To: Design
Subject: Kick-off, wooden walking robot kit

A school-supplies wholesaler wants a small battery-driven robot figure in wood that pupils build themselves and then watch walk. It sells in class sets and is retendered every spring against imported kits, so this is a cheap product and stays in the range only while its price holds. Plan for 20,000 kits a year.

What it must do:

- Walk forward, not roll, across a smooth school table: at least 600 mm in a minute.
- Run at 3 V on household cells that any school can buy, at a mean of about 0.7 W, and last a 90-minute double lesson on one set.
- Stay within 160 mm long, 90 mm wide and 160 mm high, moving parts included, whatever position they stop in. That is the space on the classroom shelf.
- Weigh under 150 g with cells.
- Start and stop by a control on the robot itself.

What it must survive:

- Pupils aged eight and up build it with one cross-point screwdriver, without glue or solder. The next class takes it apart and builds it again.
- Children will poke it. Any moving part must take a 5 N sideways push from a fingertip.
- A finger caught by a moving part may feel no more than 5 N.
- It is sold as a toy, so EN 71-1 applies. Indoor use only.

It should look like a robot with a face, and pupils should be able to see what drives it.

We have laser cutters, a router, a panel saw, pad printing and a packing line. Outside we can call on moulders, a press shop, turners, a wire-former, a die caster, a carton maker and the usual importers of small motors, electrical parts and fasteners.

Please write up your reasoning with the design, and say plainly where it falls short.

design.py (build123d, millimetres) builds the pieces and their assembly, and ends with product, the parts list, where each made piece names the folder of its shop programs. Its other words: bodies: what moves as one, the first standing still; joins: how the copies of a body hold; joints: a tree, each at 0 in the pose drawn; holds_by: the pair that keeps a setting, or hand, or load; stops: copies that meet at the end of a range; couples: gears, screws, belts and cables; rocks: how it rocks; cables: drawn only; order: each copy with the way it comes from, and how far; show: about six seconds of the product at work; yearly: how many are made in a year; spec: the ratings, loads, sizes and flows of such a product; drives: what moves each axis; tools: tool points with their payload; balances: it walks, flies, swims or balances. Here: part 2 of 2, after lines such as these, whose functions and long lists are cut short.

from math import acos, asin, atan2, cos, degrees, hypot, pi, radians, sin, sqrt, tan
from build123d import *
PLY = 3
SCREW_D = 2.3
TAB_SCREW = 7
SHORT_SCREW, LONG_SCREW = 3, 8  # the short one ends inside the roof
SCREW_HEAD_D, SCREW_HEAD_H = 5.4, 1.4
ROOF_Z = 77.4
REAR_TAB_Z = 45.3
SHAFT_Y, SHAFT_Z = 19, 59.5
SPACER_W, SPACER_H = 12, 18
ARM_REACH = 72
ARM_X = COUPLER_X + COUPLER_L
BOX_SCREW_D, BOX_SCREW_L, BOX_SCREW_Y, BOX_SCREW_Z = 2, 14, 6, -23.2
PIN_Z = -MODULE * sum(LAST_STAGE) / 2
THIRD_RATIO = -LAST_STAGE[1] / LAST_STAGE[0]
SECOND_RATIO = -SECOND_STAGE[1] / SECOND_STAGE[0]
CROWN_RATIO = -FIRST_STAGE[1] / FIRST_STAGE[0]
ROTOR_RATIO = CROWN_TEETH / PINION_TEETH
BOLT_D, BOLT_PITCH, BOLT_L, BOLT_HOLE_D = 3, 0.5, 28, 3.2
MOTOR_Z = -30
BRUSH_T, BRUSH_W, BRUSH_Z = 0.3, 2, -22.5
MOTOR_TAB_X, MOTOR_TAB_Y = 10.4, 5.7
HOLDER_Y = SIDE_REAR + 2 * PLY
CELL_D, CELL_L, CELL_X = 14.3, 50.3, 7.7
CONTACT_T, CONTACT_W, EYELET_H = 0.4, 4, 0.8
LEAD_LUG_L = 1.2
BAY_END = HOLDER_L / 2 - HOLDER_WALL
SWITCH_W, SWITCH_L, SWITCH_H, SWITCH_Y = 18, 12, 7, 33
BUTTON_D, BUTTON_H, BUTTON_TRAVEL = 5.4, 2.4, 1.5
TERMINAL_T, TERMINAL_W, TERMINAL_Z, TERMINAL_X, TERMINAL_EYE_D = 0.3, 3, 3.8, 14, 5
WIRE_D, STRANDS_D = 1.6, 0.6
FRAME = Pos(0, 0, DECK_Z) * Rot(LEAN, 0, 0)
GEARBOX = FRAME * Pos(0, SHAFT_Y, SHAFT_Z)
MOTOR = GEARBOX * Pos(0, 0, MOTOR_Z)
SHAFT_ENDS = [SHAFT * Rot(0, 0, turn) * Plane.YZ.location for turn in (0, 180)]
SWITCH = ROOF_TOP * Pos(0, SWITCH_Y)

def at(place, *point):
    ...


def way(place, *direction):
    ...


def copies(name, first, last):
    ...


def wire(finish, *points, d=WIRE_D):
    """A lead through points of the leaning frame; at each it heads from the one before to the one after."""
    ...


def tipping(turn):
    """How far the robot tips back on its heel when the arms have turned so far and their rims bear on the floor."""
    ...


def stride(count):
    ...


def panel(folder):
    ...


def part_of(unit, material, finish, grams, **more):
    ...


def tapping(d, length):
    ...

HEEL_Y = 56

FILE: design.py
STANCE = (277, 290, 304, 316, 328, 340, 350, 355, 360)  # turns of the arms from landing to lift-off
SIDE_PUSH = 5  # newtons: a fingertip against a foot, about four times the robot's weight
SHOW_SPEED = 140
GEAR_MOTOR = "TT gear motor 3 V 0.7 W, dual shaft, 1:48 gearbox"
CELL_HOLDER = "battery holder 2 x AA, 3 V, with leads"
PUSH_SWITCH = "latching push switch 30 V 1 A with screw terminals"
RIGHT, LEFT = [1, 0, 0], [-1, 0, 0]
UP, BACK, FRONT = way(FRAME, 0, 0, 1), way(FRAME, 0, 1, 0), way(FRAME, 0, -1, 0)
LUG_AT = (HOLDER_Y - LEAD_LUG_L, REAR_TAB_Z + BAY_END - CONTACT_T)
TAB_AT_Z = SHAFT_Z + MOTOR_Z + BRUSH_Z
EYE_Z = ROOF_Z + PLY + WIRE_D / 2
STRANDS_R, STRANDS_Z = (SCREW_HEAD_D + STRANDS_D) / 2, ROOF_Z + PLY + TERMINAL_T + STRANDS_D / 2
DUCT_X, DUCT_Y = SPACER_W / 2 + WIRE_D, HOLDER_Y - PLY / 2  # the leads run down beside the spacer
MOTOR_PARTS = ["Gearbox case-1", "Gearbox cover-1", "Gearbox screw-1", "Gearbox screw-2", "Output shaft-1", "Thrust sleeve-1", "Third gear-1", "Second gear-1",
               "Crown gear-1", "Gear pin-1", "Pinion-1", "Rotor-1", "Motor can-1", "Motor bush-1", "Magnet-1", "Magnet-2", "Motor end cap-1",
               "Motor terminal-1", "Motor terminal-2", "Motor strap-1"]

product = {
    "name": "Plywood walking robot kit",
    "yearly": 20000,
    "pieces": {
        "Base": panel("base"),
        "Side plate": panel("side_plate"),
        "Motor side plate": panel("motor_side_plate"),
        "Motor pad": panel("motor_pad"),
        "Shaft pad": panel("shaft_pad"),
        "Figure": panel("figure"),
        "Roof": panel("roof"),
        "Battery plate": panel("battery_plate"),
        "Spacer": panel("spacer"),
        "Arm": panel("arm"),
        "Coupler": {"folder": "coupler", "material": "ABS", "finish": "#9be22d plastic"},
        "Screw": part_of("washer-head tapping screw 2.3 x 7", "steel", "chrome", 0.3, threads=tapping(SCREW_D, TAB_SCREW)),
        "Long screw": part_of("washer-head tapping screw 2.3 x 8", "steel", "chrome", 0.3, threads=tapping(SCREW_D, LONG_SCREW)),
        "Terminal screw": part_of("washer-head tapping screw 2.3 x 3", "steel", "chrome", 0.2, threads=tapping(SCREW_D, SHORT_SCREW)),
        "Motor bolt": part_of("wafer-head machine screw M3 x 28, cross recess", "steel", "chrome", 1.4,
                              threads=[{"male": True, "d": BOLT_D, "pitch": BOLT_PITCH, "from": [0, 0, 0], "to": [0, 0, -BOLT_L]}]),
        "Motor nut": {"bought": "ISO4035 M3"},
        "Gearbox case": part_of(GEAR_MOTOR, "ABS", "#f0cc14 plastic", 4.5),
        "Gearbox cover": part_of(GEAR_MOTOR, "ABS", "#f0cc14 plastic", 4.5),
        "Gearbox screw": part_of(GEAR_MOTOR, "steel", "zinc steel", 0.3, threads=tapping(BOX_SCREW_D, BOX_SCREW_L)),
        "Output shaft": part_of(GEAR_MOTOR, "acetal (POM)", "white plastic", 1.6),
        "Thrust sleeve": part_of(GEAR_MOTOR, "acetal (POM)", "white plastic", 0.1),
        "Third gear": part_of(GEAR_MOTOR, "acetal (POM)", "white plastic", 0.7),
        "Second gear": part_of(GEAR_MOTOR, "PA6", "white plastic", 0.7),
        "Crown gear": part_of(GEAR_MOTOR, "acetal (POM)", "white plastic", 0.7),
        "Gear pin": part_of(GEAR_MOTOR, "steel", "steel", 0.5),
        "Pinion": part_of(GEAR_MOTOR, "PA6", "white plastic", 0.1),
        "Rotor": part_of(GEAR_MOTOR, "steel", "copper", 5.5),
        "Motor can": part_of(GEAR_MOTOR, "steel", "zinc steel", 5),
        "Motor bush": part_of(GEAR_MOTOR, "sintered bronze", "brass", 0.2),
        "Magnet": part_of(GEAR_MOTOR, "ferrite", "dark grey paint", 2),
        "Motor end cap": part_of(GEAR_MOTOR, "PA6", "#d9a85a plastic", 0.8),
        "Motor terminal": part_of(GEAR_MOTOR, "phosphor bronze", "brass", 0.05),
        "Motor strap": part_of(GEAR_MOTOR, "PVC", "clear", 0.6),
        "Battery holder": part_of(CELL_HOLDER, "PP", "black plastic", 6.5),
        "Lead contact": part_of(CELL_HOLDER, "steel", "nickel", 0.2),
        "Link contact": part_of(CELL_HOLDER, "steel", "nickel", 0.4),
        "Contact spring": part_of(CELL_HOLDER, "spring steel", "nickel", 0.2),
        "Cell": {"bought": "CELL AA", "finish": "#26282b paint", "grams": 23},
        "Switch case": part_of(PUSH_SWITCH, "PA6", "black plastic", 1.4),
        "Switch button": part_of(PUSH_SWITCH, "PA6", "black plastic", 0.2),
        "Switch terminal": part_of(PUSH_SWITCH, "brass C260", "tin", 0.1),
    },
    "bodies": {
        "frame": ["Base-1"],
        "arms": ["Output shaft-1", "Thrust sleeve-1", "Coupler-1", "Coupler-2", "Arm-1", "Arm-2", *copies("Long screw", 3, 6)],
        "third gear": ["Third gear-1"],
        "second gear": ["Second gear-1"],
        "crown gear": ["Crown gear-1"],
        "rotor": ["Rotor-1", "Pinion-1"],
        "button": ["Switch button-1"],
    },
    "joins": [
        ["Coupler-1", "Output shaft-1", "press"], ["Coupler-2", "Output shaft-1", "press"],
        ["Cell-1", "Battery holder-1", "snap"], ["Cell-2", "Battery holder-1", "snap"],
        # The holder's maker rivets each spring's last coil under its eyelet
        ["Contact spring-1", "Link contact-1", "crimp"], ["Contact spring-2", "Lead contact-2", "crimp"],
    ],
    "joints": [
        {"name": "arms", "type": "hinge", "on": "frame", "moves": "arms", "at": at(GEARBOX, 0, 0, 0), "axis": RIGHT},
        {"name": "third gear", "type": "hinge", "on": "frame", "moves": "third gear", "at": at(GEARBOX, 0, 0, PIN_Z), "axis": RIGHT},
        {"name": "second gear", "type": "hinge", "on": "frame", "moves": "second gear", "at": at(GEARBOX, 0, 0, 0), "axis": RIGHT},
        {"name": "crown gear", "type": "hinge", "on": "frame", "moves": "crown gear", "at": at(GEARBOX, 0, 0, PIN_Z), "axis": RIGHT},
        {"name": "rotor", "type": "hinge", "on": "frame", "moves": "rotor", "at": at(MOTOR, 0, 0, 0), "axis": UP},
        # A spring returns the button, and a cam inside the case keeps the contact shut until the next press; neither is drawn
        {"name": "button", "type": "slide", "on": "frame", "moves": "button", "at": at(SWITCH, 0, 0, SWITCH_H), "axis": UP,
         "range": [-BUTTON_TRAVEL, 0], "holds_by": ["Switch button-1", "Switch case-1"]},
    ],
    "stops": [{"joint": "button", "at": end, "between": ["Switch button-1", "Switch case-1"]} for end in (-BUTTON_TRAVEL, 0)],
    "couples": [
        {"follows": "third gear", "drive": "arms", "ratio": THIRD_RATIO, "between": ["Third gear-1", "Output shaft-1"]},
        {"follows": "second gear", "drive": "third gear", "ratio": SECOND_RATIO, "between": ["Second gear-1", "Third gear-1"]},
        {"follows": "crown gear", "drive": "second gear", "ratio": CROWN_RATIO, "between": ["Crown gear-1", "Second gear-1"]},
        {"follows": "rotor", "drive": "crown gear", "ratio": ROTOR_RATIO, "between": ["Pinion-1", "Crown gear-1"]},
    ],
    # 4 x 3 x 2 x 2 = 1:48, so 5300 rpm give 110 at the arms running free and 85 to 100 walking; peak is the stall, and a step asks 0.021 to 0.025 N m
    "drives": [{"joint": "arms", "by": ["Motor can-1", "Rotor-1"], "rated": 0.025, "peak": 0.05, "speed": 660, "brake": False}],
    "tools": [{"on": f"Arm-{k + 1}", "at": at(end, 0, -ARM_REACH, ARM_X + PLY / 2), "payload_kg": 0} for k, end in enumerate(SHAFT_ENDS)],
    # It walks, and stands on its base without power. The bare feet skid: a turn carries it 10 to 20 forward on a smooth table, up to 65 on a rough one (100 if nothing slipped).
    "balances": True,
    "rocks": {"axis": LEFT, "centre": [0, HEEL_Y, SCREW_HEAD_H / 2], "range": [0, max(map(tipping, STANCE))]},
    # One rail: 3 V from two alkaline AA cells in series, 0.15 A running free, 1 A stalled. No driver, brake, encoder, sensor or fuse.
    # Plus lug - red lead - motor's rear tab; motor's front tab - red link - switch; switch - black lead - minus lug.
    # The latching button is the stop: it opens the only loop. With the motor's leads swapped it walks backward.
    # Each lead ends in bared strands, twisted through a motor tab or clamped under a terminal screw; only the black lead's are drawn
    "cables": [
        wire("red plastic", (CELL_X, *LUG_AT), (10.8, 33.6, 71.2), (17.5, 33.2, 67.7), (19, 34.1, 63.7), (17, 35.2, 59.6), (9.4, 36.3, 56.6), (DUCT_X, DUCT_Y, 54),
             (DUCT_X, DUCT_Y, 45), (DUCT_X, DUCT_Y, 33), (7, 35, 16), (8.1, 35, 4.5), (11.6, 36.3, -1.5), (17, 35.5, -3.1), (20, 31.6, -2.7), (18.8, 26.2, 0),
             (MOTOR_TAB_X, SHAFT_Y + MOTOR_TAB_Y, TAB_AT_Z)),
        wire("red plastic", (MOTOR_TAB_X, SHAFT_Y - MOTOR_TAB_Y, TAB_AT_Z), (10.9, 16.2, 4.1), (9.9, 21, 2.3), (6, 27.5, 1.8), (-2, 33, 6), (-7, 35.5, 18),
             (-DUCT_X, DUCT_Y, 33), (-DUCT_X, DUCT_Y, 45), (-DUCT_X, DUCT_Y, 55), (-12, 36, 63), (-24.4, 38.4, 69.7), (-26.4, 37.8, 77.3), (-22.7, 35.8, 81.4),
             (-TERMINAL_X - SCREW_HEAD_D / 2, SWITCH_Y + 0.5, EYE_Z)),
        wire("black plastic", (TERMINAL_X + 0.6, SWITCH_Y - SCREW_HEAD_D / 2, EYE_Z), (10, 26.8, 84.3), (5, 24.8, 85.9), (-3, 23.5, 86), (-15, 24, 85), (-23.1, 26, 82.5),
             (-25.2, 28.5, 77.5), (-21.5, 32, 73.4), (-14, 34.3, 73), (-CELL_X, *LUG_AT)),
        # The black lead's bared strands, round the terminal's screw
        wire("copper", *[(TERMINAL_X + STRANDS_R * cos(radians(a)), SWITCH_Y + STRANDS_R * sin(radians(a)), STRANDS_Z) for a in (-75, -35, 5, 45)], d=STRANDS_D),
    ],
    # Everything goes together dry. The right side plate stays free until the battery plate's slots line it up with the left one.
    # No lead is joined before the holder is screwed down: then both red leads are fed down the ducts beside the spacer
    # and twisted through the motor's tabs, which the right side plate's arch leaves open, and the switch's screws clamp the other ends.
    "order": [
        {"put": MOTOR_PARTS},
        {"put": copies("Motor bolt", 1, 2), "from": RIGHT, "travel": 35},
        {"put": ["Motor pad-1"], "from": LEFT, "travel": 15},
        {"put": ["Motor side plate-1"], "from": LEFT, "travel": 15},
        {"put": copies("Motor nut", 1, 2), "from": LEFT, "travel": 10},
        {"put": ["Shaft pad-1"], "from": RIGHT, "travel": 15},
        {"put": ["Side plate-1"], "from": RIGHT, "travel": 15},
        {"put": ["Battery plate-1"], "from": BACK, "travel": 10},
        {"put": copies("Screw", 10, 11), "from": BACK, "travel": 12},
        {"put": ["Roof-1"], "from": UP, "travel": 10},
        {"put": copies("Screw", 8, 9), "from": UP, "travel": 12},
        {"put": ["Figure-1"], "from": FRONT, "travel": 25},
        {"put": copies("Screw", 5, 7), "from": FRONT, "travel": 12},
        {"put": ["Base-1"], "from": [0, 0, -1], "travel": 10},
        {"put": copies("Screw", 1, 4), "from": [0, 0, -1], "travel": 12},
        {"put": ["Spacer-1"], "from": BACK, "travel": 40},
        {"put": ["Battery holder-1", "Lead contact-1", "Lead contact-2", "Link contact-1", "Contact spring-1", "Contact spring-2"], "from": BACK, "travel": 35},
        {"put": copies("Long screw", 1, 2), "from": BACK, "travel": 25},
        {"put": ["Switch case-1", "Switch button-1", "Switch terminal-1", "Switch terminal-2"], "from": UP, "travel": 20},
        {"put": copies("Terminal screw", 1, 2), "from": UP, "travel": 15},
        {"put": ["Coupler-1"], "from": RIGHT, "travel": 20},
        {"put": ["Coupler-2"], "from": LEFT, "travel": 20},
        {"put": ["Arm-1"], "from": RIGHT, "travel": 10},
        {"put": copies("Long screw", 3, 4), "from": RIGHT, "travel": 12},
        {"put": ["Arm-2"], "from": LEFT, "travel": 10},
        {"put": copies("Long screw", 5, 6), "from": LEFT, "travel": 12},
        {"put": copies("Cell", 1, 2), "from": BACK, "travel": 30},
    ],
    "show": [
        {"move": {"button": -BUTTON_TRAVEL}, "seconds": 0.4},
        {"move": {"button": 0}, "seconds": 0.3},
        *stride(0),
        *stride(1),
    ],
    "spec": {"size": [76, 95, 101], "grams": 119, "volts": 3, "watts": 0.7,
             "loads": [{"on": "Arm-1", "newtons": SIDE_PUSH, "way": RIGHT, "at": at(SHAFT_ENDS[0], 0, -ARM_REACH, ARM_X + PLY / 2)}]},
}
